Subject: Small patrol robot for yards and depots

Hello,

We sell security equipment from a catalogue to small depots, workshops and campuses. They ask for a small four-wheeled patrol robot with a pan-tilt camera on top. A guard drives it by radio and watches its picture, by day and at night. We expect to sell 100 a year.

It has to pass a 650 mm gate, turn round in a 1.2 m aisle on dry concrete, and fit a van bay 1,050 mm long and 1,050 mm high. Two people lift it in, so 70 kg is the limit. It needs 95 mm of ground clearance. The lens must stand at least 780 mm up, to see over low walls. The camera must follow someone round and round without having to unwind, and look from 10° below level to 80° above.

Top speed is 1.2 m/s. A patrol lasts 3.5 hours; count on 200 W on average. It works outdoors, to IP54, and charges from our 54.6 V, 5 A chargers for 48 V lithium batteries.

If the power or the radio link fails, it must stop and stay put on a 10° ramp. The stop button may not depend on software. With a flat battery, one person must still be able to wheel it away.

Please use the 13 x 5.00-6 pneumatic wheel that we stock: 315 mm across, 114 mm wide, with a 36 mm centre hole and four holes for M8 on a 60 mm circle.

We are a sheet-metal shop with a small machine room. Tooling above 4,000 euros for any one part would not pay back. Parts and labour should stay under 8,000 euros a robot.

Regards

# The design

## What the yard asks of the drive

**1. Loads.** My budget is 55 kg, but the pieces add up to about 63 kg, an estimate to be weighed. I size the drive for 63 kg.
- Spinning on dry concrete at a friction of 0.8: 0.8 × 309 N × 580/733 × 0.1575 m = 31 N m a side. 580 is the wheelbase and 733 the diagonal between the wheels.
- 1.2 m/s on a 315 mm tyre is 73 rpm.
- 200 W for 3.5 h is 700 Wh.
- The tyres are the only suspension, so battery and camera must be held for shocks of 5 g; their straps and screws are still to be worked out for these.

## Turning in a 1.2 m aisle

**2. Skid steering.** Steered front wheels at 30° lock would take the rear axle round a radius of 580/tan 30° = 1.0 m, far too wide. Driving the two sides against each other turns the robot in a circle of about 1.03 m. The price is tyre wear.

**3. Two gearmotors, lying lengthwise.** Four would each need the same torque, since one wheel may carry its side's whole drive over a rut. They would double the dearest bought parts, so the cost aim rules them out. Two straight gearmotors across the hull, each about 234 mm long with brake and encoder, need 468 mm; even a 650 mm robot has 422 mm between its tyres, and only 388 mm after 17 mm of clearance a side. Right-angle gearboxes let both motors lie between the rails, one forward and one back. Each gives 41 N m at 75 rpm.

**4. Two chains a side.** A double sprocket drives both axles 1:1 through 08B-1 chains of 58 links. With 11 teeth the chain's outside radius is 28.4 mm, and the sloping belly leaves 30.8 mm round the axle. Twelve teeth would leave 0.4 mm. At the 60 N m current limit, one chain pulls 60/0.0225 = 2.7 kN; it breaks at 17.8 kN.

**5. A bearing outboard of the motor sprocket.** That 2.7 kN exceeds the 2.5 kN allowed on the gearbox shaft. A 6904 bearing in an 8 mm steel bar shares it. I estimate 1.9 kN at most on either support, to be tested.

**6. The motor is the chain tensioner.** Its bracket slides in upright slots, 4 mm down and 24 mm up. This tensions both chains without idlers and takes up a whole pitch of wear. A hatch between the tyres reaches bolts and chains.

**7. Stub axles.** Each 20 mm C45 axle runs in two flange bearings, one on the inner rail and one outside the wall, 98 mm apart. A lip seal and an O-ring close the wall.

## A dry hull without moulds

**8. Folded and welded steel.** A moulded shell needs tooling beyond 4,000 euros. The hull is 1.5 mm S235, with 4 mm rails for the drive. Nose and tail panels are 2 mm 5052, at less than half the weight of the steel per area.

**9. Foam joints with metal stops.** Panels and deck squeeze 3 mm EPDM to 2 mm on spacers, so the screws clamp metal. Hooks hold the nose's top edge and the deck's front edge, where the camera's housing leaves only 2 mm and no room for screws. The deck needs only three screws.

## Seeing over walls, all the way round

**10. A raised camera.** Set straight on the 530 mm deck, the tilt axis would stand at about 715 mm. A 67 mm housing and a 97 mm pedestal bring it to 881 mm.

**11. Endless pan.** A cable loop would need a stop and unwinding, so an 18-way slip ring sits in the hollow spindle. Three ways a pole carry 6 A; the camera draws 2.4 A.

**12. Belt-driven axes.** Both use a 0.125 N m stepper.
- Pan, 5:1, is rated 0.5 N m. Inertia takes little; seal drag is to be tested. Two 6804 bearings carry the fork.
- Tilt, 4:1, is rated 0.35 N m. A 0.7 kg head 20 mm out of balance needs 0.14 N m. At 5 g that becomes 0.7 N m, above the stepper's 4 × 0.125 = 0.5 N m, so the head has to be balanced more closely. Two 6802 bearings sit in 6 mm aluminium arms.

**13. A metal front for the head.** Zoom block and lamps give off 7 W in a sealed ball. Cast A356 carries the heat out, at an estimated 20 K over the air, to be tested. The ball's rear cap and the fork's covers are printed ASA.

## Power, stopping and pushing home

**14. Battery.** A 48 V, 18 Ah pack holds 864 Wh; a patrol uses 81% of it.

**15. Stopping.** One contact of the stop button opens the contactor and the drivers' safe-torque-off inputs; the other drops both power-off brakes. A 10° ramp needs 63 × 9.81 × sin 10° × 0.1575/2 = 8.5 N m a side, or 0.21 N m at each motor; the brake's own torque has yet to be specified. A sprung knob on the tail lifts both brakes through Bowden cables while it is held out. On that ramp the freed robot pulls downhill with 63 × 9.81 × sin 10° = 107 N, and would run away from a knob that locks; this one springs back when let go, and drops the brakes. Holding it takes about 70 N, the weight of 7 kg. That is too much for fingers on a round knob, so it has an 80 mm bar for the whole hand.

**16. Cables.** Motor leads rise through grommets inboard of the chains, and guards cover the chains. Leads to the tail are tied to a bridge, so no plug takes their pull. The camera's leads climb inside the pedestal.

## Making 100 a year

- Hull, panels, tray, guards and plates: laser, with folds on the brake where needed. Hull and deck are welded, then powder-coated.
- Axles, hubs, sleeves, spindle, trunnions, camera mount, base and platform: turned, then milled or broached where needed. Axle seats are ground.
- Fork arms: milled from plate.
- Bearing bars and seal carriers: laser-cut, then milled.
- Controller and camera boards: our own layout, etched and reflowed.
- Ball front: investment-cast, then mouth, ledges and bores are machined.
- Fork shell, side covers, ball cap: printed, filled and painted.
- Gaskets: cut from foam; the hatch gasket on a steel-rule die.
- Bought: wheels, gearmotors, chains, sprockets, bearings, battery, the other electrics, zoom block.

## Assembly and service

1. Weld and coat the hull.
2. Hang the inner bearings, hold sleeve and sprocket in place, and push each axle in from outside.
3. Lower in the gearmotors, close and tension the chains through the hatches, then tighten the bearing bars.
4. Fit guards, tray, battery and electronics plate.
5. Set the deck down, slide it 11 mm forward onto its hooks, and screw its rear.
6. Fit the camera, built aside, then tail, nose, hatches, hubs and wheels.
7. Service: chains through the hatches; a new desiccant pack behind the ball cap once a year.

## Check against the brief

- Gate 650 mm: met, 562 mm.
- Aisle 1.2 m: met, about 1.03 m; 31 N m needed, 40 rated.
- Van bay: met, 925 mm long over screw heads, 942 mm high.
- 70 kg: met by the estimate of 63 kg, which is 8 kg over my budget; to be weighed.
- Clearance 95 mm: met, 109 mm under the skid before the tyres flatten, for which 14 mm remain.
- Lens 780 mm: met, above 860 mm at every tilt.
- Camera: met, endless pan, tilt −20° to +95° between hard stops. Night view: two infrared lamps, to be tested.
- Radio and picture: receiver and video router fitted; range to be tested.
- Speed: met at the motors' rated 75 rpm, 1.24 m/s; at the 43 V that ends a run, to be tested.
- 3.5 h: met on capacity by a new pack; to be tested on a route. Aged to 80%, it holds 691 Wh and misses the 700, so a larger pack or a time for its renewal has to be settled.
- IP54: to be tested.
- Charger: met, 54.6 V and 5 A; a full charge takes more than 18/5 = 3.6 h, as the current tapers at the end.
- Stop button: met, in hardware. Loss of link and the hold on a ramp: to be tested.
- Wheeling away: not shown. The wheels are free with the knob held out, at an estimated pull of 70 N; the brakes drop when it is let go. Swinging the tail round on dry concrete takes another 0.8 × 309 N × 580/750 = 190 N sideways; whether one person needs a handle for that has to be worked out. This pull and the push are to be tested.
- Stock wheel: met, the hub has a 36 mm spigot and four M8 on a 60 mm circle.
- Tooling: not costed; the wax mould for the ball is the largest item, and needs a quote against the 4,000 euros.
- 8,000 euros: not costed; parts and hours have to be priced before release. Two gearmotors, laser-cut sheet and drive parts shared by both sides serve it.

Trade-offs I accept: a hard ride and chains that need retensioning.

I don't accept that the ultrasonic probe looks 36° up, so low obstacles, a child or a foot among them, are left to the guard. That need is missed. Before release, the robot needs sensors that see these wherever nose, tail or turning tyres are heading, and stop it short of them, yet let it turn slowly between the walls of a 1.2 m aisle; the model below has none. Their kind, number and places, and their range against the stopping distance from 1.2 m/s, have to be worked out.

design.py (build123d, millimetres) builds the pieces and their assembly, and ends with product, the parts list, where each made piece names the folder of its shop programs. Its other words: bodies: what moves as one, the first standing still; joins: how the copies of a body hold; joints: a tree, each at 0 in the pose drawn; holds_by: the pair that keeps a setting, or hand, or load; stops: copies that meet at the end of a range; couples: gears, screws, belts and cables; rolls: how it runs on the floor; cables: drawn only; order: each copy with the way it comes from, and how far; show: about six seconds of the product at work; along: threaded on before the wire is fixed; yearly: how many are made in a year; spec: the ratings, loads, sizes and flows of such a product; drives: what moves each axis; tolerances: datums, sizes and fits that matter, by piece. Part 1 of 4:

FILE: design.py
"""Small four-wheeled patrol robot: a skid-steered sheet-steel hull with a pan-tilt camera. The nose points to -y."""

from math import acos, atan2, cos, degrees, hypot, pi, radians, sin, sqrt, tan

from build123d import *


# ---------------------------------------------------------------- wheels
TYRE_R, TYRE_W, TREAD_DEPTH, TREAD_PITCHES = 157.5, 114, 7, 14
TRACK, WHEELBASE = 448, 580
BEAD_R, BEAD_X, RIM_T = 76.2, 44, 2  # 6 inch bead seat
WHEEL_PCD, SPIGOT_D = 60, 36
AXLE_Y, AXLE_Z, WHEEL_X = WHEELBASE / 2, TYRE_R, TRACK / 2

# ---------------------------------------------------------------- hull
SKIN, SHEET, PLATE, BEND_R = 1.5, 2, 4, 2
FOAM, FOAM_GAP = 3, 2  # soft EPDM sponge; spacers at the screws stop the squeeze at 33%
HULL_X, NOSE_Y, CHIN_Z, CREASE_Z, DECK_Y, DECK_Z = 150, 460, 270, 420, 320, 530
FLOOR_Y, FLOOR_Z, LIP_Z, FLANGE = 292, 115, 298, 20
SCREW_X, SCREW_IN = HULL_X - 8, 15
JOINT_Y, DECK_SCREW_Y = -252, 250
RIM_LEG, CHIN_LIP = 28, 16
RIM_BACK, DECK_HOOKS_X, DECK_SLIDE = -216, (-100, 100), 11  # the deck slides forward until two hooks grip the front rim; its screws are all outside
DECK_HOOK_PLAY = 0.9  # between the upper jaw and the rim, before both are coated
PROUD = SHEET - SKIN  # nose and tail are aluminium, thicker than the hull's steel
WALL_X, OPENING_X = HULL_X - SKIN, HULL_X - FLANGE
SETBACK = SKIN + FOAM_GAP
FRAME_Y, FRAME_Z = NOSE_Y - SETBACK, DECK_Z - SETBACK
SLOPE = atan2(DECK_Z - CREASE_Z, NOSE_Y - DECK_Y)
BELLY_SLOPE = atan2(CHIN_Z - FLOOR_Z, FRAME_Y - FLOOR_Y)
FRAME_CREASE = (FRAME_Y, CREASE_Z - SETBACK * tan(pi / 4 - SLOPE / 2))
FRAME_CORNER = (DECK_Y - SETBACK * tan(SLOPE / 2), FRAME_Z)
SPACER_D, BLIND_HOLE = {4: 8, 5: 9.5}, 6.4
CLINCH_HOLE, CLEAR = {4: 5.4, 5: 6.4}, {2: 2.4, 2.5: 2.9, 3: 3.4, 4: 4.5, 5: 5.5, 6: 6.6, 8: 9}
WELD_NUT_HOLE = 10.5  # DIN 929 M8, for its centring collar
HATCH_W, HATCH_H, HATCH_Z, HATCH_LAP, HATCH_CORNER = 190, 122, 211, 20, 10  # an opening in each wall between the tyres, for chains and motor bolts
HATCH_FOAM, HATCH_GAP = 5, 3.5  # squeezed by 30%, it leaves room for the heads of the bearing bar's screws
HOOKS_X, RIM_DEPTH = (-120, -40, 40, 120), 12  # under the nose panel's top edge
NAME_PLATE, NAME_PLATE_AT = (176, 122, 1), 85  # measured down the nose's slope
SKID_ROOT, SKID_CROWN, SKID_H, SKID_L, SKID_AT, VENT_AT = 134, 92, 10, 80, 44, 115  # measured up the slope from the floor

# ---------------------------------------------------------------- upper housing and pedestal
MAST_Y, HOUSING_H, FOOT_W, FOOT_L, ROOF_W, ROOF_L = -48, 67, 296, 404, 256, 306
PEDESTAL_AF, PEDESTAL_H, CAMERA_PLATE, CAMERA_PLATE_T = 142, 97, 180, 3
ROOF_HOLE = 50  # cable way
PROBE_D, MIC_D, MIC_Z = 15, 8, 49
ROOF_Z = DECK_Z + HOUSING_H
CAMERA_Z = ROOF_Z + PEDESTAL_H + CAMERA_PLATE_T + FOAM_GAP

# ---------------------------------------------------------------- chain drives
# Each side gives 40 N m, and 60 at the driver's current limit. Should one wheel take all of that, its chain pulls 2.7 kN of the 17.8 kN that break it.
# The sprocket lies between the gearbox and an outboard bearing: either then bears 1.9 kN at most, of 2.5 and 3.7 kN, and the shaft is bent with 45 MPa.
# Bracket and rail see 50 MPa, the wall and its ears 100. Turning on dry ground takes 31 N m a side.
RAIL_X, RAIL_Y, RAIL_Z, NOTCH_W, NOTCH_Z = 76, 335, 275, 78, 182
CROSS_Y, CROSS_W, CROSS_H = 225, 34, 20
AXLE_D, AXLE_FIT, AXLE_HOLE = 20, 0.02, 30
BEARING_CENTRES, BEARING_W, BEARING_EAR, BEARING_FOOT, BEARING_H, RING_H, RING_SCREW_Z = 71, 55, 19, 7, 15, 24, 19.5  # KFL004
CARRIER_T, SEAL_D, SEAL_W = 8, 35, 7
GROOVE_R, GROOVE_W, GROOVE_DEPTH = 22, 2.5, 1.55  # O-ring 42 x 2 against the wall
BEARING_HOLE = 10  # round the M8 bolts, in housings and seal carriers
# Each carrier and its housing are centred on a mandrel, drilled together and pinned, apart from the bolts; the pair then floats on these as one
PIN_D, PIN_BORE, PIN_L, PIN_HOLES = 3, 1.8, 12, [(28, 10.5), (-28, -10.5)]  # ISO 8752
PITCH, TEETH, LINKS, ROLLER_D, LINK_H, CHAIN_INSIDE, CHAIN_W = 12.7, 11, 58, 8.51, 11.8, 7.8, 17  # ISO 606 chain 08B-1; the clips of the joining links face outward
TOOTH_W, SPROCKET_L, SPROCKET_NECK, NECK_L, SPROCKET_HUB, SPROCKET_SCREW_Z = 7.2, 31, 30, 17, 35, 24
PITCH_R = PITCH / 2 / sin(pi / TEETH)
CHAIN_SPAN = (LINKS - TEETH) * PITCH / 2
CHAIN_RISE = acos(AXLE_Y / CHAIN_SPAN)
MOTOR_Z = AXLE_Z + CHAIN_SPAN * sin(CHAIN_RISE)
GEARBOX_X, GEARBOX_W, GEARBOX_PCD, GEARBOX_SPIGOT, GEARBOX_NOSE, OUTPUT_SHOULDER = RAIL_X - PLATE, 80, 90, 60, 14, 22
SPROCKET_X = GEARBOX_X + OUTPUT_SHOULDER + SPROCKET_L  # outer face of the outer row
# The outboard bearing, a 6904, floats in a bar across the hatch. The bar follows the gearmotor in the slots of two ears on the wall, and is screwed tight last.
OUTBOARD_D, OUTBOARD_W, BAR_L, BAR_H, BAR_T, BAR_RING, BAR_SCREW_Y = 37, 9, 190, 18, 8, 52, 84
BAR_X = WALL_X - PLATE - BAR_T
OUTBOARD_X = BAR_X + (BAR_T - OUTBOARD_W) / 2
OUTPUT_L, OUTPUT_SLEEVE = OUTBOARD_X + OUTBOARD_W - GEARBOX_X, (25, AXLE_D + 0.2, OUTBOARD_X - SPROCKET_X)
# A knob on the tail pulls the hand levers of both brakes through Bowden cables, with about 70 N, for as long as it is held out: the robot then rolls without any power
BRAKE_X, LEVER_L, LEVER_LUGS_X, BOWDEN_D, RELEASE_STROKE = 168, 68, (132, 204), 4, 10
# The gearmotor slides in upright slots and tensions both its chains: 4 down slackens them by 2, and 24 up takes up a whole pitch, 1.7% of wear.
# The slots are wide enough for it to settle between the two; four M8 hold 8 kN by friction.
BRACKET_BOLTS = [(y, z) for y in (-56, 56) for z in (20, 62)]  # toward the motor, and down
MOTOR_DOWN, MOTOR_UP, SLOT_W = 4, 24, 11
KEY_W, KEY_L, KEYWAY_DEPTH, HUB_KEYWAY = 6, 25, 3.5, 12.8  # DIN 6885 A 6 x 6
AXLE_X, COLLAR_X, COLLAR_D, COLLAR_W = RAIL_X - RING_H - 1, HULL_X + CARRIER_T + RING_H, 26, 4
HUB_X = COLLAR_X + COLLAR_W
HUB_FACE, HUB_FLANGE_D, HUB_FLANGE_T = WHEEL_X - RIM_T - HUB_X, 78, 12
HUB_L = HUB_FACE + 8
KEYS_X = (SPROCKET_X - SPROCKET_L / 2, HUB_X + 20)
SLEEVE_X = RAIL_X - 2  # a sleeve from the inner bearing's ring sets the sprocket's line
SLEEVE = (26, AXLE_D + 0.2, SPROCKET_X - SPROCKET_L - SLEEVE_X)

# ---------------------------------------------------------------- battery and electrics
TRAY_Z, TRAY_L, TRAY_SCREW_X, GUARD_X, GUARD_W = RAIL_Z + CROSS_H, 484, 62, 119, 54
BATTERY_W, BATTERY_L, BATTERY_H, STRAP_X, STRAP_W, STRAP_SCREW_Y = 170, 270, 85, 60, 25, 149
TRAY_TOP = TRAY_Z + SHEET
BATTERY_Z = TRAY_TOP + FOAM_GAP
SHELF_W, SHELF_L, SHELF_T, SHELF_Z, TAB_X, TAB_Y = 250, 460, 3, 400, 117, 160
SHELF_TOP, LEAD_X, LEAD_Y, ENCODER_Y = SHELF_Z + SHELF_T, 35, 174, 196
LEAD_WINDOW, LEAD_WINDOWS = (30, 46, 12), [(LEAD_X, -184), (-LEAD_X, 184)]  # in tray and plate, for the motors' leads
BRIDGE_Y, BRIDGE_X, BRIDGE_H, BRIDGE_W, BRIDGE_FOOT, TIE_W, TIE_SPAN = 221, 96, 70, 16, 22, 3.6, 10
TIES_X = {"stop": -48, "charge out": -30, "charge in": -12, "battery": 11, "to switch": 33, "from switch": 54}
DRIVER, CONVERTER, CONTACTOR, FUSE_BLOCK, ROUTER, RECEIVER = (76, 110, 34), (74, 74, 32), (50, 50, 58), (46, 100, 32), (90, 64, 26), (30, 44, 15)
PRECHARGE, SHUNT, CUT_OFF = (28, 44, 30), (44, 90, 28), (30, 40, 20)
UNITS = {"Motor driver-1": (72, -88, 0, DRIVER), "Motor driver-2": (-72, 88, 180, DRIVER), "Converter-1": (72, 35, 0, CONVERTER), "Contactor-1": (82, 130, 0, CONTACTOR),
         "Fuse block-1": (22, 140, 0, FUSE_BLOCK), "Router-1": (-60, -178, 0, ROUTER), "Receiver-1": (0, 20, 0, RECEIVER),
         "Precharge relay-1": (-18, 112, 0, PRECHARGE), "Shunt regulator-1": (6, -85, 0, SHUNT), "Low-voltage cut-off-1": (84, 192, 90, CUT_OFF)}  # x, y, turn, size
EAR, SOCKET_H = 14, 8
BOARD_T, STANDOFF_L, STANDOFF_D = 1.6, 12, 4.2
CONTROLLER, CONTROLLER_AT = (90, 100), (-66, -70)
CONTROLLER_HOLES = [(x, y) for x in (-40, 40) for y in (-45, 45)]
CONTROLLER_PLUGS = {"supply": (-25, 43), "stop": (-5, 43), "contactor": (12, 43), "right driver": (38, -24), "left driver": (38, 24), "receiver": (38, 0),
                    "router": (-20, -43), "probe": (16, -43), "camera": (-38, 14), "debug": (30, -16), "precharge": (26, 43), "left brake": (-38, -8),
                    "right brake": (-38, -24)}
WASHER_T, WASHER_GAP = 1, 0.8  # rubber sealing washers are squeezed by 20%
PANEL_HOLE, PANEL_KEY, PANEL_KEY_R = 22.3, 3.2, 12.95  # IEC 60947-5-1 cut-out with its key notch
TAIL_PARTS_X, TAIL_PARTS_AT = (0, 90, -100, -55), 105  # stop button, main switch, charge socket and brake release, on the slope and inside the hull's length
WHIPS = [(-45, 205, 200), (45, 205, 200), (0, 265, 250)]  # x, y and length: Wi-Fi, radio control and 4G stand on the deck behind the camera

# ---------------------------------------------------------------- camera; heights from the underside of its mount
PAN, TILT = -16, 22
MOUNT_D, MOUNT_T, MOUNT_H, MOUNT_FLOOR, MOUNT_SCREW_R, CONE_R = 178, 4, 23, 3, 83, (76, 71)
BASE_D, BASE_BORE, BASE_TOP, BASE_ROOF, BASE_FLANGE_D, BASE_FLANGE_T, BASE_SCREW_R = 124, 118, 60, 4, 140, 3, 66.5
SOCKET_Z, SOCKET_D, SOCKET_PLATE, SOCKET_PLATE_T, SOCKET_FLAT = 44, 12, 26, 3, 1.4
RING_D, RING_Z, PLATFORM_T, RING_TOP, REBATE = 126, BASE_TOP + 1, 4, 81, 2
BALL_R, BALL_X, TILT_Z, SADDLE_Z, SADDLE_R, COVER_X = 61, 38.2, 182, 117, 22, 43.5
WINDOW_D, WINDOW_Y, LAMP_D, LAMP_Z, LAMP_SEAT = 44, 55.5, 22, 41, 31.5
COVER_SCREWS = [(-30.5, -47), (30.5, -47), (-30.5, 0), (30.5, 0), (0, 30.5)]  # y, and height over the tilt axis
SHELL, BALL_WALL, BALL_SIDE, SPLIT_Y, CHEEK_GAP = 2, 2.5, 4.2, 18, 0.25
SHIM_D, SHIM_T, V_RING_W, V_RING_ROOM, HUB_WALL = 24, 0.5, 4.5, 24, 5  # a V-ring in each side of the ball runs on a steel shim on the cheek
SHOULDER_X = BALL_X + 1 - SHIM_T - V_RING_W
TILT_STOPS, TILT_HOME, STOP_R, STOP_SLOT, STOP_DEPTH = (-20, 95), -15, 19, 5, 2.8  # a screw in the idle arm runs in a groove of the ball; home lies at the lower end
IDLER_D, IDLER_W, IDLER_AT, IDLER_SLOT = 10, 4, (12.5, -48), (8, 18)  # a 623 bearing in a slot under the cover takes up 2 of the tilt belt
SEAT_FIT = 0.01  # off the shafts in the camera's bearings
BOSS_D, BOSS_Z, BOSS_FLAT, BOSS_SCREW_R, PAN_BORE, PAN_BEARING_W, PAN_SPACER_L, PAN_SEAL_Z = 48, 27, 20, 20, 32, 7, 13, 55.5
PAN_SPACER_BAND = 0.02  # plus or minus, on the length of both spacers between the pan bearings
SPINDLE_D, SPINDLE_Z, SEAL_LAND_D, SPINDLE_FLANGE_D, SPINDLE_SCREW_R = 20, 6, 24, 40, 16
PLATFORM_Z, PAN_SHOULDER = RING_Z + PLATFORM_T, BOSS_Z + 2 * PAN_BEARING_W + PAN_SPACER_L
ARM_X, ARM_T, ARM_R, ARM_SCREW_Y, ARM_DOWEL_Y, SHELL_SCREW, HOME_R = 41, 6, 34.5, 26, 15, (24, 121), 24
STEPPER_W, STEPPER_L, STEPPER_HOLES, STEPPER_PILOT, BELT_OUT, BELT_W = 35, 28, 26, 22, 10.5, 6  # NEMA 14
PINION_TEETH, PAN_TEETH, TILT_TEETH, PAN_BELT, TILT_BELT = 16, 80, 64, 184, 256  # GT2, 2 mm pitch
TRUNNION_D, TRUNNION_THREAD, TRUNNION_BORE, TRUNNION_X, TRUNNION_FLAT = 15, 10, 6, 25.5, 4.4
# Each trunnion's pilot stands in a reamed bore of the ball. Its nut, set to 5 N m, draws it onto a seat of 71 mm2 with 35 MPa; a set screw on its flat takes the torque.
PILOT_L, PILOT_FIT, PILOT_LEAD, SET_SCREW_X = 4, 0.02, 0.4, SHOULDER_X - HUB_WALL / 2
BUNG = (6.8, 2.4, 8)  # a silicone bung, squeezed by 20%, shuts the idle trunnion round the head's lead
CAP_SCREWS, BLOCK, CARRIER_SHEET = [(x, z) for x in (-29, 29) for z in (-33, 33)], (40, 64, 42), 2
POST_AF, POST_L, POST_STUD, POST_THREAD, POST_WASHER = 5.5, 8, 8, 6, (9, 3.2, 0.8)  # four steel posts clamp the carrier on the ball; the cap's screws bottom on them
CAP_FOAM, CAP_GAP = 2, 1.3  # the cap floats on its gasket, and comes off once a year for a new desiccant pack
CAMERA_BOARD, CAMERA_BOARD_HOLES = 70, [(x, y) for x in (-29, 29) for y in (-29, 29)]
CAMERA_PLUGS = {"slip ring": (-12, -28), "pan": (12, -28), "tilt": (12, 28), "head": (-12, 28), "pan home": (-29, -11), "tilt home": (-29, 11)}
PAN_HOME, CABLE_HOLE = (0, 47), (33, 0)

BOTTOM = (Align.CENTER, Align.CENTER, Align.MIN)
UP, DOWN = (0, 0, 1), (0, 0, -1)
SIDES = [Location(), Rot(0, 0, 180)]  # the left side is the right one turned round


# ================================================================ helpers
def at(origin, z=UP, x=None):
    """A place with its z axis, and its x axis if that matters."""
    return Plane(origin, z_dir=z, x_dir=x).location


def ring_of(r, count, start=0):
    return [(r * cos(radians(start + 360 * k / count)), r * sin(radians(start + 360 * k / count))) for k in range(count)]


def square_of(side):
    return [(x * side / 2, y * side / 2) for x in (-1, 1) for y in (-1, 1)]


def both_ends(points):
    """A line of (y, z) points and its mirror image, from the nose to the tail."""
    return [(-y, z) for y, z in points[::-1]] + list(points)


def along(start, end, distance):
    k = distance / hypot(end[0] - start[0], end[1] - start[1])
    return (start[0] + k * (end[0] - start[0]), start[1] + k * (end[1] - start[1]))


def offset_line(points, distance):
    """The line that runs at this distance to the left of the points."""
    p = [Vector(*q) for q in points]
    n = [Vector(a.Y - b.Y, b.X - a.X).normalized() for a, b in zip(p, p[1:])]
    return [tuple(q + (u + v) * (distance / (1 + u.dot(v))))[:2] for q, u, v in zip(p, n[:1] + n, n + n[-1:])]


def folded(points, thickness, radius=BEND_R):
    """The section of a bent strip: one face follows the points, and the sheet lies to their left."""
    other = offset_line(points, thickness)
    with BuildSketch() as section:
        Polygon(*points, *other[::-1], align=None)
        for a, b, c, inner in zip(points, points[1:], points[2:], other[1:]):
            turns_left = (b[0] - a[0]) * (c[1] - b[1]) > (b[1] - a[1]) * (c[0] - b[0])
            fillet(section.vertices().sort_by_distance((*b, 0))[0], radius + thickness * turns_left)
            fillet(section.vertices().sort_by_distance((*inner, 0))[0], radius + thickness * (not turns_left))
    return section.sketch


def outline(points):
    """A sketch through the points, whichever way round they run."""
    area = sum(a[0] * b[1] - a[1] * b[0] for a, b in zip(points, points[1:] + points[:1]))
    with BuildSketch() as shape:
        Polygon(*(points if area > 0 else points[::-1]), align=None)
    return shape.sketch


def turned(points):
    """The half section of a round piece from (radius, z) points."""
    return Plane.XZ * outline(list(points))


def drill(places, d, depth=None):
    """Holes down from each place; without a depth, through a sheet that lies at the place."""
    with Locations(*places):
        with Locations((0, 0, -(depth or 7))):
            Cylinder(d / 2, depth + 0.5 if depth else 14, align=BOTTOM, mode=Mode.SUBTRACT)


def on(points, z):
    return [Pos(x, y, z) for x, y in points]


def lifted(places, z):
    return [p * Pos(0, 0, z) for p in places]


def behind(places, depth):
    """The places of nuts on the far side of what a screw passes."""
    return [p * Pos(0, 0, -depth) * Rot(180, 0, 0) for p in places]


def on_slope(end, x, distance):
    """A place on the nose (-1) or tail (1) slope, so far down from the deck."""
    return at((x, end * (DECK_Y + distance * cos(SLOPE)), DECK_Z - distance * sin(SLOPE)), (0, end * sin(SLOPE), cos(SLOPE)), (1, 0, 0))


def on_face(end, x, z):
    return at((x, end * NOSE_Y, z), (0, end, 0), (-end, 0, 0))


def on_belly(distance):
    """A place under the nose, so far up the belly's slope."""
    return at((0, -FLOOR_Y - distance * cos(BELLY_SLOPE), FLOOR_Z + distance * sin(BELLY_SLOPE)), (0, -sin(BELLY_SLOPE), -cos(BELLY_SLOPE)), (1, 0, 0))


def panel_screws(end):
    """Right and left: on the belly's lip, under the crease, and at the top of the slope."""
    return ([on_face(end, x, z) for z in (CHIN_Z + SCREW_IN, CREASE_Z - SCREW_IN) for x in (SCREW_X, -SCREW_X)]
            + [on_slope(end, x, SCREW_IN) for x in (SCREW_X, -SCREW_X)])


def bearing_bolts(end):
    """The (y, z) of a flange bearing's bolts; its long axis lies along the belly's slope."""
    return [(end * (AXLE_Y + k * cos(BELLY_SLOPE)), AXLE_Z + k * sin(BELLY_SLOPE)) for k in (-BEARING_CENTRES / 2, BEARING_CENTRES / 2)]


def belt_centres(length, teeth):
    """Centre distance of a GT2 belt between the pinion and a wheel of so many teeth."""
    free, step = length - (teeth + PINION_TEETH), (teeth - PINION_TEETH) * 2 / pi
    return (free + sqrt(free * free - 2 * step * step)) / 4


PAN_CENTRES, TILT_CENTRES = belt_centres(PAN_BELT, PAN_TEETH), belt_centres(TILT_BELT - 0.6, TILT_TEETH)  # the idler takes the 0.6
DECK_SCREWS = [Pos(x, DECK_SCREW_Y, DECK_Z) for x in (SCREW_X, -SCREW_X)]
MIDDLE_SCREWS = [on_face(1, 0, CHIN_Z + SCREW_IN), on_slope(1, 0, SCREW_IN), Pos(0, DECK_Y - SCREW_IN, DECK_Z)]  # foot and top of the tail, back of the deck
TAIL_SCREWS, LIP_SCREWS = panel_screws(1) + MIDDLE_SCREWS[:2], panel_screws(-1)[:2] + panel_screws(1)[:2] + MIDDLE_SCREWS[:1]
TAIL_PARTS = lifted([on_slope(1, x, TAIL_PARTS_AT) for x in TAIL_PARTS_X], PROUD)
ANTENNAS = [Pos(x, y, DECK_Z) for x, y, length in WHIPS]
HATCH = at((HULL_X, 0, HATCH_Z), (1, 0, 0), (0, 1, 0))
HATCH_HOLES = [(u * (HATCH_W + HATCH_LAP) / 2, v * (HATCH_H + HATCH_LAP) / 2) for u in (-1, 0, 1) for v in (-1, 0, 1) if u or v]
MOUNT_SCREWS, BASE_SCREWS = ring_of(MOUNT_SCREW_R, 6), ring_of(BASE_SCREW_R, 8, PAN - 90 + 22.5)
BELLY_LINE = both_ends([(FLOOR_Y, FLOOR_Z), (FRAME_Y, CHIN_Z), (FRAME_Y, LIP_Z)])
BELLY_INSIDE = offset_line(BELLY_LINE, SKIN)[3:5]


# ================================================================ hull weldment
def make_belly():
    """Floor, both lower slopes and the lips that the panels seal on"""
    with BuildPart() as belly:
        extrude(Plane.YZ * folded(BELLY_LINE, SKIN), WALL_X, both=True)
        drill(lifted(LIP_SCREWS, -SETBACK), BLIND_HOLE)
        drill([on_belly(VENT_AT)], 12.5)
    return belly.part


def make_side_wall():
    """The right wall, with five flanges folded inward; turned round it is the left one."""
    # The reliefs between the flanges are welded shut and dressed; they are left open here
    bend, relief = SKIN + BEND_R, 0.75
    root = offset_line(both_ends([FRAME_CORNER, FRAME_CREASE, (FRAME_Y, LIP_Z + 1 - relief)]), -bend)
    lower = [(FRAME_Y - bend, LIP_Z - 1.5), (FRAME_Y, LIP_Z - 1.5), (FRAME_Y, CHIN_Z), (FLOOR_Y, FLOOR_Z)]
    with BuildPart() as wall:
        extrude(Plane.YZ.offset(WALL_X) * outline(root[1:-1] + lower + [(-y, z) for y, z in lower[::-1]]), SKIN)
        for a, b in zip(root, root[1:]):
            start, end = Vector(HULL_X, *a), Vector(HULL_X, *b)
            way = (end - start).normalized()
            across = Plane(start + way * relief, x_dir=(0, -way.Z, way.Y), z_dir=-way)
            extrude(across * folded([(-1, 0), (bend, 0), (bend, FLANGE)], SKIN), (end - start).length - 2 * relief, dir=way)
        drill([p * Pos(0, 0, -SETBACK) for end in (-1, 1) for p in panel_screws(end)[2::2]], BLIND_HOLE)
        drill([Pos(SCREW_X, y, FRAME_Z) for y in (-DECK_SCREW_Y, DECK_SCREW_Y)], BLIND_HOLE)  # each wall uses the rear one; the gasket covers the other
        for end in (-1, 1):
            drill([at((HULL_X, end * AXLE_Y, AXLE_Z), (1, 0, 0))], AXLE_HOLE)
            drill([at((HULL_X, y, z), (1, 0, 0)) for y, z in bearing_bolts(end)], CLEAR[8])
        with BuildSketch(Plane(HATCH)):
            RectangleRounded(HATCH_W, HATCH_H, HATCH_CORNER)
            with Locations(*HATCH_HOLES):
                Circle(BLIND_HOLE / 2)
        extrude(amount=-SKIN, mode=Mode.SUBTRACT)
    return wall.part


def make_rail():
    """Carries the inner bearings and the motor bracket; it is welded on a bar through the axle holes"""
    (knee_y, floor_z), top = BELLY_INSIDE
    end_z = floor_z + (RAIL_Y - knee_y) * tan(BELLY_SLOPE)
    with BuildPart() as rail:
        with BuildSketch() as shape:
            add(outline(both_ends([(knee_y - 3, floor_z), along((knee_y, floor_z), top, 3), (RAIL_Y, end_z), (RAIL_Y, AXLE_Z + 40), (CROSS_Y + CROSS_W / 2 + 6, RAIL_Z)])))
            with Locations((0, NOTCH_Z + 60)):
                RectangleRounded(NOTCH_W, 120, 4, mode=Mode.SUBTRACT)
            with Locations((0, 151)):
                RectangleRounded(NOTCH_W, 32, 10, mode=Mode.SUBTRACT)
            for end in (-1, 1):
                with Locations((end * AXLE_Y, AXLE_Z)):
                    Circle(AXLE_HOLE / 2, mode=Mode.SUBTRACT)
                with Locations(*bearing_bolts(end)):
                    Circle(CLEAR[8] / 2, mode=Mode.SUBTRACT)
                with Locations((end * 124, 187), (end * 204, 187)):
                    RectangleRounded(66, 102, 15, mode=Mode.SUBTRACT)
            with Locations(*[(y, MOTOR_Z - z + (MOTOR_UP - MOTOR_DOWN) / 2) for y, z in BRACKET_BOLTS]):
                SlotCenterToCenter(MOTOR_UP + MOTOR_DOWN, SLOT_W, rotation=90, mode=Mode.SUBTRACT)
        extrude(amount=PLATE)
    return rail.part


def make_doubler():
    """Stiffens the wall behind an outer bearing"""
    (knee_y, floor_z), _ = offset_line(BELLY_LINE, SKIN + 4)[3:5]
    inner, outer, top = AXLE_Y - 48, AXLE_Y + 48, AXLE_Z + 42
    with BuildPart() as doubler:
        with BuildSketch() as shape:
            add(outline([(inner, floor_z), (knee_y, floor_z), (outer, floor_z + (outer - knee_y) * tan(BELLY_SLOPE)), (outer, top), (inner, top)]))
            fillet(shape.vertices(), 6)
            with Locations((AXLE_Y, AXLE_Z)):
                Circle(AXLE_HOLE / 2, mode=Mode.SUBTRACT)
            with Locations(*bearing_bolts(1)):
                Circle(WELD_NUT_HOLE / 2, mode=Mode.SUBTRACT)
        extrude(amount=PLATE / 2, both=True)
    return doubler.part


def make_bar_ear():
    """Welded inside the wall; it reaches into the hatch, and takes one end of the bearing bar"""
    inner, edge, outer = BAR_SCREW_Y - 14, HATCH_W / 2, HATCH_W / 2 + 25
    low, high = MOTOR_Z - MOTOR_DOWN - 15, MOTOR_Z + MOTOR_UP + 15
    with BuildPart() as ear:
        with BuildSketch() as shape:
            add(outline([(inner, low), (edge, low), (edge + 6, HATCH_Z + 9), (outer, HATCH_Z + 9), (outer, high), (inner, high)]))
            fillet(shape.vertices(), 4)
            with Locations((BAR_SCREW_Y, (low + high) / 2)):
                SlotCenterToCenter(MOTOR_UP + MOTOR_DOWN, SLOT_W, rotation=90, mode=Mode.SUBTRACT)
        extrude(amount=PLATE / 2, both=True)
    return ear.part


def make_cross_member():
    """A channel from wall to wall over the rails"""
    with BuildPart() as member:
        extrude(Plane.YZ * folded([(CROSS_W / 2, -CROSS_H), (CROSS_W / 2, 0), (-CROSS_W / 2, 0), (-CROSS_W / 2, -CROSS_H)], SHEET), WALL_X, both=True)
        drill([Pos(x, 0, 0) for x in (-GUARD_X, -TRAY_SCREW_X, TRAY_SCREW_X, GUARD_X)], CLINCH_HOLE[4])
    return member.part


def make_plate_tab():
    reach = WALL_X - TAB_X
    with BuildPart() as tab:
        extrude(Plane.XZ * folded([(reach, -25), (reach, 0), (-10, 0)], SHEET), 15, both=True)
        drill([Location()], CLINCH_HOLE[4])
    return tab.part


def make_front_rim():
    """A channel under the joint of nose panel and deck"""
    front, back = JOINT_Y - 20, RIM_BACK
    with BuildPart() as rim:
        extrude(Plane.YZ * folded([(back, FRAME_Z - RIM_DEPTH), (back, FRAME_Z), (front, FRAME_Z), (front, FRAME_Z - RIM_DEPTH)], SKIN), OPENING_X, both=True)
    return rim.part


def make_rear_rim():
    """An angle under the joint of deck and tail panel"""
    with BuildPart() as rim:
        line = [along(FRAME_CORNER, FRAME_CREASE, RIM_LEG), FRAME_CORNER, (FRAME_CORNER[0] - RIM_LEG, FRAME_Z)]
        extrude(Plane.YZ * folded(line, SKIN), OPENING_X, both=True)
        drill(lifted(MIDDLE_SCREWS[1:], -SETBACK), BLIND_HOLE)
    return rim.part


def make_skid():
    """A shallow hat under the nose, which takes kerbs and shields the vent."""
    foot = SHEET * cos(atan2(SKID_H, (SKID_ROOT - SKID_CROWN) / 2))
    line = [(SKID_ROOT / 2, foot), (SKID_CROWN / 2, SKID_H + foot), (-SKID_CROWN / 2, SKID_H + foot), (-SKID_ROOT / 2, foot)]
    with BuildPart() as skid:
        extrude(Plane.XZ * folded(line, SHEET), SKID_L / 2, both=True)
    return skid.part


# ================================================================ covers
CHIN_BEND_Z = CHIN_Z - SETBACK * tan(pi / 4 - BELLY_SLOPE / 2)
NOSE_LINE = [(JOINT_Y - 1, DECK_Z), (-DECK_Y, DECK_Z), (-NOSE_Y, CREASE_Z), (-NOSE_Y, CHIN_BEND_Z),
             (CHIN_LIP * cos(BELLY_SLOPE) - NOSE_Y, CHIN_BEND_Z - CHIN_LIP * sin(BELLY_SLOPE))]  # a lip under the chin keeps the edge straight
TAIL_LINE = [(NOSE_Y, CHIN_Z), (NOSE_Y, CREASE_Z), along((DECK_Y, DECK_Z), (NOSE_Y, CREASE_Z), 1)]
GASKET_JOINT_Y, DECK_OPENING_Y = JOINT_Y - 20, (RIM_BACK - 10, MAST_Y + FOOT_L / 2 - 19)


def make_nose_panel():
    with BuildPart() as panel:
        extrude(Plane.YZ * folded(offset_line(NOSE_LINE, -PROUD), SHEET), HULL_X, both=True)
        drill(panel_screws(-1), CLEAR[5])
    return panel.part


def make_nose_hook():
    """Welded under the nose panel's top edge. Its toe slides under the front rim, and draws the edge down on its gasket"""
    top, under, y = DECK_Z - SKIN, FRAME_Z - RIM_DEPTH, GASKET_JOINT_Y
    with BuildPart() as hook:
        with BuildSketch():
            add(outline([(y - 38, top), (y - 38, top - 5), (y - 14, under - 10), (y + 12, under - 10), (y + 12, under - 2), (y + 4, under), (y - 4, under), (y - 4, top)]))
        extrude(amount=SHEET / 2, both=True)
    return hook.part


def make_name_plate():
    with BuildPart() as plate:
        with BuildSketch():
            RectangleRounded(*NAME_PLATE[:2], 1.5)
        extrude(amount=NAME_PLATE[2])
    return plate.part


def panel_hole():
    """The round hole of a panel part, with its key notch on +y."""
    with BuildSketch() as hole:
        Circle(PANEL_HOLE / 2)
        Rectangle(PANEL_KEY, PANEL_KEY_R, align=(Align.CENTER, Align.MIN))
    return hole.sketch


def make_tail_panel():
    """Holds the stop button, main switch, charge socket and brake release"""
    with BuildPart() as panel:
        extrude(Plane.YZ * folded(offset_line(TAIL_LINE, -PROUD), SHEET), HULL_X, both=True)
        drill(TAIL_SCREWS, CLEAR[5])
        for place in TAIL_PARTS:
            extrude(place * panel_hole(), -SHEET, mode=Mode.SUBTRACT)
    return panel.part


def make_hatch_cover():
    with BuildPart() as cover:
        with BuildSketch():
            RectangleRounded(HATCH_W + 2 * HATCH_LAP, HATCH_H + 2 * HATCH_LAP, HATCH_CORNER)
        extrude(amount=SHEET)
        drill(on(HATCH_HOLES, 0), CLEAR[5])
    return cover.part


def make_hatch_gasket():
    with BuildPart() as gasket:
        with BuildSketch():
            RectangleRounded(HATCH_W + 2 * HATCH_LAP, HATCH_H + 2 * HATCH_LAP, HATCH_CORNER)
            RectangleRounded(HATCH_W, HATCH_H, HATCH_CORNER, mode=Mode.SUBTRACT)
        extrude(amount=HATCH_FOAM)
        drill(on(HATCH_HOLES, 0), SPACER_D[4] + 0.2)
    return gasket.part


def frame_gasket(line, first, last, screws):
    """A foam frame along a line of the hull's rim, with bars of these widths at its ends."""
    window = [along(line[0], line[1], first), *line[1:-1], along(line[-1], line[-2], last)]
    with BuildPart() as gasket:
        extrude(Plane.YZ * folded(line, FOAM, FOAM), HULL_X, both=True)
        extrude(Plane.YZ * outline(offset_line(window, -2) + offset_line(window, FOAM + 2)[::-1]), OPENING_X, both=True, mode=Mode.SUBTRACT)
        drill(screws, SPACER_D[4] + 0.2)
    return gasket.part


def make_nose_gasket():
    """A U whose arms butt against the deck's gasket"""
    line = [(-FRAME_Y, CHIN_Z + 4), (-FRAME_Y, FRAME_CREASE[1]), (-FRAME_CORNER[0], FRAME_Z), (GASKET_JOINT_Y, FRAME_Z)]
    return frame_gasket(line, LIP_Z - CHIN_Z - 4, -1, panel_screws(-1))


def make_tail_gasket():
    return frame_gasket([FRAME_CORNER, FRAME_CREASE, (FRAME_Y, CHIN_Z + 4)], RIM_LEG, LIP_Z - CHIN_Z - 4, TAIL_SCREWS)


def make_deck_gasket():
    return frame_gasket([(GASKET_JOINT_Y, FRAME_Z), FRAME_CORNER], DECK_OPENING_Y[0] - 6 - GASKET_JOINT_Y, RIM_LEG, DECK_SCREWS + MIDDLE_SCREWS[2:])


def make_deck():
    back = DECK_Y - 1
    with BuildPart() as deck:
        with BuildSketch(Plane.XY.offset(DECK_Z - SKIN)):
            with Locations((0, (JOINT_Y + back) / 2)):
                Rectangle(2 * HULL_X, back - JOINT_Y)
            with Locations((0, sum(DECK_OPENING_Y) / 2)):  # open under the housing
                RectangleRounded(2 * OPENING_X, DECK_OPENING_Y[1] - DECK_OPENING_Y[0], 15, mode=Mode.SUBTRACT)
        extrude(amount=SKIN)
        drill(DECK_SCREWS + MIDDLE_SCREWS[2:], CLEAR[5])
        drill(ANTENNAS, 12.5)
    return deck.part


FRONT_LEAN, SIDE_LEAN = atan2(HOUSING_H, (FOOT_L - ROOF_L) / 2), atan2(HOUSING_H, (FOOT_W - ROOF_W) / 2)
# The probe looks 36 degrees up, at what overhangs the camera's way; low obstacles are left to the operator
PROBE = at((0, -(FOOT_L + ROOF_L) / 4, -HOUSING_H / 2), (0, -sin(FRONT_LEAN), cos(FRONT_LEAN)))


def make_upper_housing():
    """A roof with four facets folded down and welded at the hips; z = 0 is the top of the roof."""
    # The welds fill the hips and their reliefs, which are left open here
    def flat_half(size, lean):
        return size / 2 - (BEND_R + SKIN) * tan(lean / 2)

    with BuildPart() as housing:
        with BuildSketch():
            Rectangle(2 * flat_half(ROOF_W, SIDE_LEAN), 2 * flat_half(ROOF_L, FRONT_LEAN))
            Circle(ROOF_HOLE / 2, mode=Mode.SUBTRACT)
        extrude(amount=-SKIN)
        # The end facets cover the edges of the side facets
        for turns, size, lean, width, next_lean, gap in (((0, 180), ROOF_W, SIDE_LEAN, ROOF_L, FRONT_LEAN, SKIN / sin(FRONT_LEAN) + 0.5),
                                                         ((90, 270), ROOF_L, FRONT_LEAN, ROOF_W, SIDE_LEAN, 0)):
            edge, half = flat_half(size, lean), flat_half(width, next_lean) - 0.75
            top = (BEND_R + SKIN) * tan(lean / 2)
            foot = (HOUSING_H - SKIN * cos(lean)) / sin(lean)
            hip = [(v, width / 2 + (v * sin(lean) + SKIN * cos(lean) * bool(gap)) / tan(next_lean) - gap) for v in (top + 4, foot)]
            side = [(top, half), (top + 1.5, half), *hip]
            for turn in turns:
                frame = Rot(0, 0, turn)
                bend = [(size / 2 + (top + 1) * cos(lean), -(top + 1) * sin(lean)), (size / 2, 0), (edge - 1, 0)]
                extrude(frame * (Plane.XZ * folded(bend, SKIN)), half, both=True)
                facet = frame * at((size / 2, 0, 0), (sin(lean), 0, cos(lean)), (cos(lean), 0, -sin(lean)))
                extrude(facet * outline(side + [(v, -u) for v, u in side[::-1]]), -SKIN)
        drill([PROBE], PROBE_D + 0.3)
    return housing.part


def make_deck_hook():
    """Welded to the deck and inside the housing's front. Its toe slides under the front rim and draws the deck down on its gasket; its upper jaw stops the squeeze"""
    def facet(z):
        return MAST_Y - FOOT_L / 2 + SKIN / sin(FRONT_LEAN) + (z - DECK_Z) / tan(FRONT_LEAN), z

    edge, throat, over, under = DECK_OPENING_Y[0], RIM_BACK + 4, FRAME_Z + DECK_HOOK_PLAY, FRAME_Z - RIM_DEPTH
    with BuildPart() as hook:
        with BuildSketch():
            add(outline([facet(DECK_Z + 30), facet(DECK_Z + 6), (facet(DECK_Z + 6)[0] + 4, DECK_Z), (edge, DECK_Z), (edge, over), (throat, over), (throat, under),
                         (RIM_BACK - 3, under), (edge, under - 2), (edge, under - 8), (throat + 10, under - 8), (throat + 10, DECK_Z + 6)]))
        extrude(amount=SHEET / 2, both=True)
    return hook.part


PEDESTAL_R = PEDESTAL_AF / sqrt(3)
MICS = [Rot(0, 0, turn) * at((0, -PEDESTAL_AF / 2, MIC_Z), (0, -1, 0)) for turn in (30, -30)]


def pedestal_half(holes):
    """Half a hexagon, butt-welded to the other in the middle of the side facets."""
    x = PEDESTAL_AF / 2
    with BuildPart() as half:
        extrude(folded([(-x, 0), (-x, -PEDESTAL_R / 2), (0, -PEDESTAL_R), (x, -PEDESTAL_R / 2), (x, 0)], SKIN), PEDESTAL_H)
        if holes:
            drill(holes, MIC_D + 0.3)
    return half.part


def make_pedestal_front():
    return pedestal_half(MICS)


def make_pedestal_rear():
    return pedestal_half([])


def make_camera_plate():
    with BuildPart() as plate:
        with BuildSketch():
            RectangleRounded(CAMERA_PLATE, CAMERA_PLATE, 1.5)
            Circle(48, mode=Mode.SUBTRACT)
        extrude(amount=CAMERA_PLATE_T)
        drill(on(MOUNT_SCREWS, 0), CLINCH_HOLE[5])
    return plate.part


def make_camera_gasket():
    with BuildPart() as gasket:
        with BuildSketch():
            Circle(MOUNT_D / 2)
            Circle(50, mode=Mode.SUBTRACT)
            with Locations(*MOUNT_SCREWS):  # notches for the spacers
                Circle(SPACER_D[5] / 2 + 2, mode=Mode.SUBTRACT)
        extrude(amount=FOAM)
    return gasket.part


# ================================================================ axles and chain drives
def flange_outline():
    """The lozenge of a two-bolt flange bearing."""
    big, small, half = BEARING_W / 2, BEARING_EAR / 2, BEARING_CENTRES / 2
    a = acos((big - small) / half)
    p, q = (big * cos(a), big * sin(a)), (half + small * cos(a), small * sin(a))
    with BuildSketch() as shape:
        with BuildLine():
            for s in (1, -1):
                ThreePointArc((s * p[0], s * p[1]), (0, s * big), (-s * p[0], s * p[1]))
                Line((s * p[0], s * p[1]), (s * q[0], s * q[1]))
                ThreePointArc((s * q[0], s * q[1]), (s * (half + small), 0), (s * q[0], -s * q[1]))
                Line((s * q[0], -s * q[1]), (s * p[0], -s * p[1]))
        make_face()
    return shape.sketch


FLANGE_HOLES = ring_of(BEARING_CENTRES / 2, 2)
AXLE_SEAT_R, AXLE_COLLAR_Z, AXLE_THREAD_Z = (AXLE_D - AXLE_FIT) / 2, COLLAR_X - AXLE_X, HUB_X + HUB_L - 5 - AXLE_X
AXLE_L = AXLE_THREAD_Z + 30
AXLE_INNER = [(AXLE_SEAT_R - 1, 0), (AXLE_SEAT_R, 2), (AXLE_SEAT_R, AXLE_COLLAR_Z), (COLLAR_D / 2, AXLE_COLLAR_Z)]
AXLE_OUTER = [(COLLAR_D / 2, AXLE_COLLAR_Z + COLLAR_W), (AXLE_SEAT_R, AXLE_COLLAR_Z + COLLAR_W), (AXLE_SEAT_R, AXLE_THREAD_Z - 0.8), (AXLE_SEAT_R - 0.8, AXLE_THREAD_Z),
              (6.5, AXLE_THREAD_Z), (6.5, AXLE_THREAD_Z + 4), (8, AXLE_THREAD_Z + 4), (8, AXLE_L - 1.5), (6.5, AXLE_L)]


def make_stub_axle():
    """Two keyways, a collar between bearing and hub, and M16 behind a relief. The long seat is ground; the seal goes over its keyway on a thin sleeve."""
    with BuildPart() as axle:
        revolve(turned([(0, 0), *AXLE_INNER, *AXLE_OUTER, (0, AXLE_L)]), Axis.Z)
        with BuildSketch(Plane.YZ.offset(AXLE_D / 2 - KEYWAY_DEPTH)):
            with Locations(*[(0, x - AXLE_X) for x in KEYS_X]):
                SlotOverall(KEY_L + 0.2, KEY_W, rotation=90)
        extrude(amount=KEY_W, mode=Mode.SUBTRACT)
    return axle.part


HUB_BACK = HUB_FACE - HUB_FLANGE_T
HUB_INNER = [(SPIGOT_D / 2 - 0.5, 0), (SPIGOT_D / 2, 0.5), (SPIGOT_D / 2, HUB_BACK - 2), (SPIGOT_D / 2 + 2, HUB_BACK), (HUB_FLANGE_D / 2 - 0.5, HUB_BACK), (HUB_FLANGE_D / 2, HUB_BACK + 0.5)]
HUB_OUTER = [(HUB_FLANGE_D / 2, HUB_FACE - 0.5), (HUB_FLANGE_D / 2 - 0.5, HUB_FACE), (SPIGOT_D / 2, HUB_FACE), (SPIGOT_D / 2, HUB_L - 1), (SPIGOT_D / 2 - 1, HUB_L)]
WHEEL_HOLES = ring_of(WHEEL_PCD / 2, 4, 45)


def make_hub():
    """Its locknut is set to 60 N m, and clamps it on the axle's collar."""
    with BuildPart() as hub:
        revolve(turned([(AXLE_D / 2, 0.8), (AXLE_D / 2 + 0.8, 0), *HUB_INNER, *HUB_OUTER, (AXLE_D / 2, HUB_L)]), Axis.Z)
        Box(HUB_KEYWAY, KEY_W, HUB_L, align=(Align.MIN, Align.CENTER, Align.MIN), mode=Mode.SUBTRACT)
        drill(on(WHEEL_HOLES, HUB_FACE), 8, HUB_FLANGE_T)
    return hub.part


def seal_carrier_blank():
    with BuildPart() as blank:
        extrude(flange_outline(), CARRIER_T)
        drill([Pos(0, 0, CARRIER_T)], AXLE_HOLE, CARRIER_T)
        drill(on(FLANGE_HOLES, CARRIER_T), BEARING_HOLE, CARRIER_T)
    return blank.part


def make_seal_carrier():
    """Lies between wall and outer bearing; the seal is pressed in from the wall's side, against a lip."""
    with BuildPart() as carrier:
        add(seal_carrier_blank())
        drill([at((0, 0, 0), DOWN)], SEAL_D, SEAL_W)
        chamfer(carrier.edges().filter_by(GeomType.CIRCLE).group_by(Axis.Z)[0].filter_by(lambda e: abs(e.radius - SEAL_D / 2) < 0.01), 0.5)
        with BuildSketch():
            Circle(GROOVE_R + GROOVE_W / 2)
            Circle(GROOVE_R - GROOVE_W / 2, mode=Mode.SUBTRACT)
        extrude(amount=GROOVE_DEPTH, mode=Mode.SUBTRACT)
        drill(on(PIN_HOLES, CARRIER_T), PIN_D, CARRIER_T)
    return carrier.part


GEARBOX_HOLES = ring_of(GEARBOX_PCD / 2, 4, 45)


def make_motor_bracket():
    """Goes in with the gearmotor, and bridges the notch in the rail."""
    with BuildPart() as bracket:
        with BuildSketch():
            with Locations((0, 18)):
                RectangleRounded(138, 116, 6)
            Circle(GEARBOX_SPIGOT / 2 + 0.2, mode=Mode.SUBTRACT)
            with Locations(*GEARBOX_HOLES):
                Circle(CLEAR[6] / 2, mode=Mode.SUBTRACT)
            with Locations(*BRACKET_BOLTS):
                Circle(WELD_NUT_HOLE / 2, mode=Mode.SUBTRACT)
        extrude(amount=PLATE)
    return bracket.part


BAR_HOLES = ring_of(BAR_SCREW_Y, 2)


def bearing_bar_blank():
    with BuildPart() as blank:
        with BuildSketch() as shape:
            RectangleRounded(BAR_L, BAR_H, 3)
            Circle(BAR_RING / 2)
            fillet(shape.vertices().filter_by(lambda v: abs(v.X) < BAR_RING / 2 and abs(abs(v.Y) - BAR_H / 2) < 0.01), 10)
            Circle(OUTBOARD_D / 2 - 1.5, mode=Mode.SUBTRACT)
        extrude(amount=BAR_T)
    return blank.part

def make_bearing_bar():
    """Slides over the outboard bearing, lead-in first, and leads its load into the wall."""
    with BuildPart() as bar:
        add(bearing_bar_blank())
        drill([Pos(0, 0, BAR_T)], OUTBOARD_D, BAR_T)
        chamfer(bar.edges().filter_by(GeomType.CIRCLE).group_by(Axis.Z)[0].filter_by(lambda e: abs(e.radius - OUTBOARD_D / 2) < 0.01), 0.5)
        drill(on(BAR_HOLES, BAR_T), 8, BAR_T)
    return bar.part


def make_sprocket_sleeve():
    return tube(*SLEEVE)


def make_output_sleeve():
    """Between the motor's sprocket and the outboard bearing's inner ring."""
    return tube(*OUTPUT_SLEEVE)


def make_chain_guard():
    with BuildPart() as guard:
        extrude(Plane.YZ * folded(both_ends([(CROSS_Y + 30, 0), (CROSS_Y + 55, -25)]), SKIN), GUARD_W / 2, both=True)
        drill([Pos(0, y, 0) for y in (-CROSS_Y, CROSS_Y)], CLEAR[5])
    return guard.part


# ================================================================ battery and electronics mounts
TRAY_HOLES = [(x, y) for x in (-TRAY_SCREW_X, TRAY_SCREW_X) for y in (-CROSS_Y, CROSS_Y)]
STRAP_HOLES = [(x, y) for x in (-STRAP_X, STRAP_X) for y in (-STRAP_SCREW_Y, STRAP_SCREW_Y)]
TAB_HOLES = [(x, y) for x in (TAB_X, -TAB_X) for y in (-TAB_Y, TAB_Y)]
UNIT_HOLES = [(x + u, y + v) for x, y, turn, size in UNITS.values() for u, v in ring_of((size[1] + EAR) / 2, 2, turn - 90)]
BRIDGE_HOLES = [(s * (BRIDGE_X + BRIDGE_FOOT - 8), BRIDGE_Y) for s in (-1, 1)]
CONTROLLER_POSTS = [(CONTROLLER_AT[0] + x, CONTROLLER_AT[1] + y) for x, y in CONTROLLER_HOLES]


def make_battery_tray():
    x = BATTERY_W / 2 + BEND_R + SHEET
    with BuildPart() as tray:
        extrude(Plane.XZ * folded([(-x, 25), (-x, 0), (x, 0), (x, 25)], SHEET), TRAY_L / 2, both=True)
        with BuildSketch():
            with Locations(*LEAD_WINDOWS):
                RectangleRounded(*LEAD_WINDOW)
            with Locations((0, -62), (0, 62)):
                RectangleRounded(90, 100, 15)
        extrude(amount=SHEET, mode=Mode.SUBTRACT)
        drill(on(TRAY_HOLES, 0), CLEAR[5])
        drill(on(STRAP_HOLES, 0), CLINCH_HOLE[4])
    return tray.part


def make_battery_pad():
    """One strip under each strap."""
    with BuildPart() as pad:
        with BuildSketch():
            RectangleRounded(STRAP_W, BATTERY_L - 10, 5)
        extrude(amount=FOAM)
    return pad.part


def make_battery_strap():
    y, top = BATTERY_L / 2 + 0.5, FOAM_GAP + BATTERY_H
    with BuildPart() as strap:
        extrude(Plane.YZ * folded(both_ends([(y, top), (y, 0), (STRAP_SCREW_Y + 10, 0)]), SKIN), STRAP_W / 2, both=True)
        drill([Pos(0, y, 0) for y in (-STRAP_SCREW_Y, STRAP_SCREW_Y)], CLEAR[5])
    return strap.part


def make_electronics_plate():
    with BuildPart() as plate:
        with BuildSketch():
            RectangleRounded(SHELF_W, SHELF_L, 10)
            with Locations(*LEAD_WINDOWS):
                RectangleRounded(*LEAD_WINDOW, mode=Mode.SUBTRACT)
        extrude(amount=SHELF_T)
        drill(on(TAB_HOLES, 0), CLEAR[5])
        drill(on(UNIT_HOLES + BRIDGE_HOLES, 0), CLINCH_HOLE[4])
        drill(on(CONTROLLER_POSTS, 0), STANDOFF_D)
    return plate.part


def make_cable_bridge():
    """The cables to the tail are tied to it, so that no plug takes their pull."""
    with BuildPart() as bridge:
        extrude(Plane.XZ * folded(both_ends([(BRIDGE_X, BRIDGE_H - SHEET), (BRIDGE_X, 0), (BRIDGE_X + BRIDGE_FOOT, 0)]), SHEET), BRIDGE_W / 2, both=True)
        drill([Pos(x, 0, 0) for x, y in BRIDGE_HOLES], CLEAR[5])
        with BuildSketch(Plane.XY.offset(BRIDGE_H)):
            with Locations(*[(x + s * TIE_SPAN / 2, 0) for x in TIES_X.values() for s in (-1, 1)]):
                Rectangle(2, TIE_W + 1)
        extrude(amount=-SHEET, mode=Mode.SUBTRACT)
    return bridge.part


def make_controller_board():
    with BuildPart() as board:
        with BuildSketch():
            RectangleRounded(*CONTROLLER, 3)
        extrude(amount=BOARD_T)
        drill(on(CONTROLLER_HOLES, 0), 3.2)
    return board.part


# ================================================================ camera: the fixed base
MOUNT_OUTSIDE = [(MOUNT_D / 2, 0), (MOUNT_D / 2, MOUNT_T - 0.5), (MOUNT_D / 2 - 0.5, MOUNT_T), (CONE_R[0], MOUNT_T), (CONE_R[1], MOUNT_H - 2), (BASE_FLANGE_D / 2, MOUNT_H)]
NOTCH_Y, NOTCH_X, CAMERA_VENT = 69.5, 13, at((0, -69.5, 10), (0, -1, 0))
SLIP_RING_D, SLIP_RING_HOLES, SPARE_HOLES = 12.5, ring_of(9.5, 2, 90), ring_of(MOUNT_SCREW_R, 2, 30)
BASE_THREAD, PILOT_H = 7, 2
RING_SEAT_R, RING_SEAT_Z = BASE_BORE / 2 + 4, MOUNT_H - 1.15  # O-ring 122 x 1.5, round the base's register
MOUNT_INSIDE = [(RING_SEAT_R, MOUNT_H), (RING_SEAT_R, RING_SEAT_Z), (BASE_BORE / 2 + 2, RING_SEAT_Z), (BASE_BORE / 2 + 2, MOUNT_H - PILOT_H - 0.5),
                (BASE_BORE / 2, MOUNT_H - PILOT_H - 0.5), (BASE_BORE / 2, MOUNT_FLOOR)]


def make_camera_mount():
    """A disc with a conical collar, open inside for the pan pulley; the notch in front holds a membrane vent."""
    with BuildPart() as mount:
        revolve(turned([(0, 0), *MOUNT_OUTSIDE, *MOUNT_INSIDE, (0, MOUNT_FLOOR)]), Axis.Z)
        with BuildSketch(Plane.XY.offset(MOUNT_T)):
            with Locations((0, -NOTCH_Y - 10)):
                RectangleRounded(2 * NOTCH_X, 20, 3.5)
        extrude(amount=MOUNT_H, mode=Mode.SUBTRACT)
        drill([CAMERA_VENT], 5, NOTCH_Y - BASE_BORE / 2 + 1)
        drill(on(MOUNT_SCREWS + SPARE_HOLES, MOUNT_T), CLEAR[5], MOUNT_T)
        drill(on(BASE_SCREWS, MOUNT_H), 3, BASE_THREAD)
        drill(on(BASE_SCREWS, MOUNT_H), 2.5, BASE_THREAD + 2)
        drill([Pos(0, 0, MOUNT_FLOOR)], SLIP_RING_D + 0.3, MOUNT_FLOOR)
        drill(on(SLIP_RING_HOLES, MOUNT_FLOOR), CLEAR[2], MOUNT_FLOOR)
        drill(on([CABLE_HOLE], MOUNT_FLOOR), 10, MOUNT_FLOOR)
    return mount.part


BASE_PILOT_R = BASE_BORE / 2 + 1.95
BASE_OUTSIDE = [(BASE_FLANGE_D / 2, MOUNT_H + BASE_FLANGE_T), (BASE_D / 2, MOUNT_H + BASE_FLANGE_T), (BASE_D / 2, BASE_TOP - 0.5), (BASE_D / 2 - 0.5, BASE_TOP)]
BASE_SOCKET = Rot(0, 0, PAN) * at((0, -BASE_D / 2 + SOCKET_FLAT, SOCKET_Z), (0, -1, 0), (1, 0, 0))
SOCKET_HOLES = square_of(SOCKET_PLATE - 7)
BOSS_SCREWS, LIP_D = [(BOSS_SCREW_R * cos(radians(a)), BOSS_SCREW_R * sin(radians(a))) for a in (30, 150, 270)], 28


def make_camera_base():
    """An upturned cup; the boss in its middle holds both pan bearings and the seal."""
    bore, under = PAN_BORE / 2, BASE_TOP - BASE_ROOF
    with BuildPart() as base:
        revolve(turned([(BASE_BORE / 2, MOUNT_H - PILOT_H), (BASE_PILOT_R - 0.4, MOUNT_H - PILOT_H), (BASE_PILOT_R, MOUNT_H - PILOT_H + 0.4), (BASE_PILOT_R, MOUNT_H), (BASE_FLANGE_D / 2, MOUNT_H), *BASE_OUTSIDE,
                        (bore + 0.4, BASE_TOP), (bore, BASE_TOP - 0.4), (bore, PAN_SEAL_Z), (LIP_D / 2, PAN_SEAL_Z), (LIP_D / 2, PAN_SHOULDER), (bore, PAN_SHOULDER),
                        (bore, BOSS_Z + 0.4), (bore + 0.4, BOSS_Z), (BOSS_D / 2, BOSS_Z), (BOSS_D / 2, under), (BASE_BORE / 2, under)]), Axis.Z)
        with Locations((0, BOSS_FLAT + 5, BOSS_Z)):  # room for the motor
            Box(30, 10, under - BOSS_Z, align=BOTTOM, mode=Mode.SUBTRACT)
        drill(behind(on(BOSS_SCREWS, BOSS_Z), 0), 3, BASE_THREAD)
        drill(behind(on(BOSS_SCREWS, BOSS_Z), 0), 2.5, BASE_THREAD + 2)
        drill(on(BASE_SCREWS, MOUNT_H + BASE_FLANGE_T), CLEAR[3], BASE_FLANGE_T)
        drill([Rot(0, 0, PAN) * Pos(*PAN_HOME, BASE_TOP)], 4.1, 2)
        with Locations(BASE_SOCKET):
            Box(40, SOCKET_PLATE + 1, 2, align=BOTTOM, mode=Mode.SUBTRACT)
        drill([BASE_SOCKET], SOCKET_D + 0.2, 4)
        drill([BASE_SOCKET * p for p in on(SOCKET_HOLES, 0)], 2, 4)
    return base.part


def make_socket_plate():
    with BuildPart() as plate:
        with BuildSketch():
            RectangleRounded(SOCKET_PLATE, SOCKET_PLATE, 2.5)
        extrude(amount=SOCKET_PLATE_T)
        drill([Location()], SOCKET_D + 0.2)
        drill(on(SOCKET_HOLES, 0), CLEAR[2])
    return plate.part


MOTOR_PLATE_T, PAN_TAKE_UP = 3, 1.6


def make_pan_motor_plate():
    """Carries the pan stepper and keeps the lower bearing in. It slides to tension the belt; the driver reaches its screws through the pulley"""
    with BuildPart() as plate:
        with BuildSketch() as shape:
            Circle(BOSS_D / 2 + 2.5)
            with Locations((0, PAN_CENTRES - 10)):
                RectangleRounded(STEPPER_W, STEPPER_W + 20, 5)
            Circle(LIP_D / 2, mode=Mode.SUBTRACT)
            with Locations((0, PAN_CENTRES)):
                Circle(STEPPER_PILOT / 2 + 0.2, mode=Mode.SUBTRACT)
                with Locations(*square_of(STEPPER_HOLES)):
                    Circle(CLEAR[3] / 2, mode=Mode.SUBTRACT)
            with Locations(*BOSS_SCREWS):
                SlotCenterToCenter(PAN_TAKE_UP, CLEAR[3], rotation=90, mode=Mode.SUBTRACT)
        extrude(amount=MOTOR_PLATE_T)
    return plate.part


def tube(outside, bore, length):
    with BuildPart() as part:
        Cylinder(outside / 2, length, align=BOTTOM)
        drill([Pos(0, 0, length)], bore, length)
    return part.part


OUTER_SPACER, INNER_SPACER = (PAN_BORE - 0.2, 28.5, PAN_SPACER_L), (23.5, SPINDLE_D + 0.2, PAN_SPACER_L)


def make_outer_spacer():
    return tube(*OUTER_SPACER)


def make_inner_spacer():
    return tube(*INNER_SPACER)


# ================================================================ camera: the fork, which pans
SPINDLE_TOP, SPINDLE_SCREWS, PAN_NUT_Z, PAN_PULLEY_Z = PLATFORM_Z + 3, ring_of(SPINDLE_SCREW_R, 4, 45), 7, 13
SPINDLE_OUTSIDE = [(SPINDLE_D / 2 - 0.8, SPINDLE_Z), ((SPINDLE_D - SEAT_FIT) / 2, SPINDLE_Z + 0.8), ((SPINDLE_D - SEAT_FIT) / 2, PAN_SHOULDER), (SEAL_LAND_D / 2 - 0.5, PAN_SHOULDER), (SEAL_LAND_D / 2, PAN_SHOULDER + 1),
                   (SEAL_LAND_D / 2, PLATFORM_Z), (SPINDLE_FLANGE_D / 2, PLATFORM_Z), (SPINDLE_FLANGE_D / 2, SPINDLE_TOP)]
SPINDLE_BORE, CAPSULE_BORE, CAPSULE_Z, SPINDLE_FLAT, SPINDLE_RELIEF = 10, 13.5, 32.5, 9.3, (PAN_PULLEY_Z, 2, 18.4)
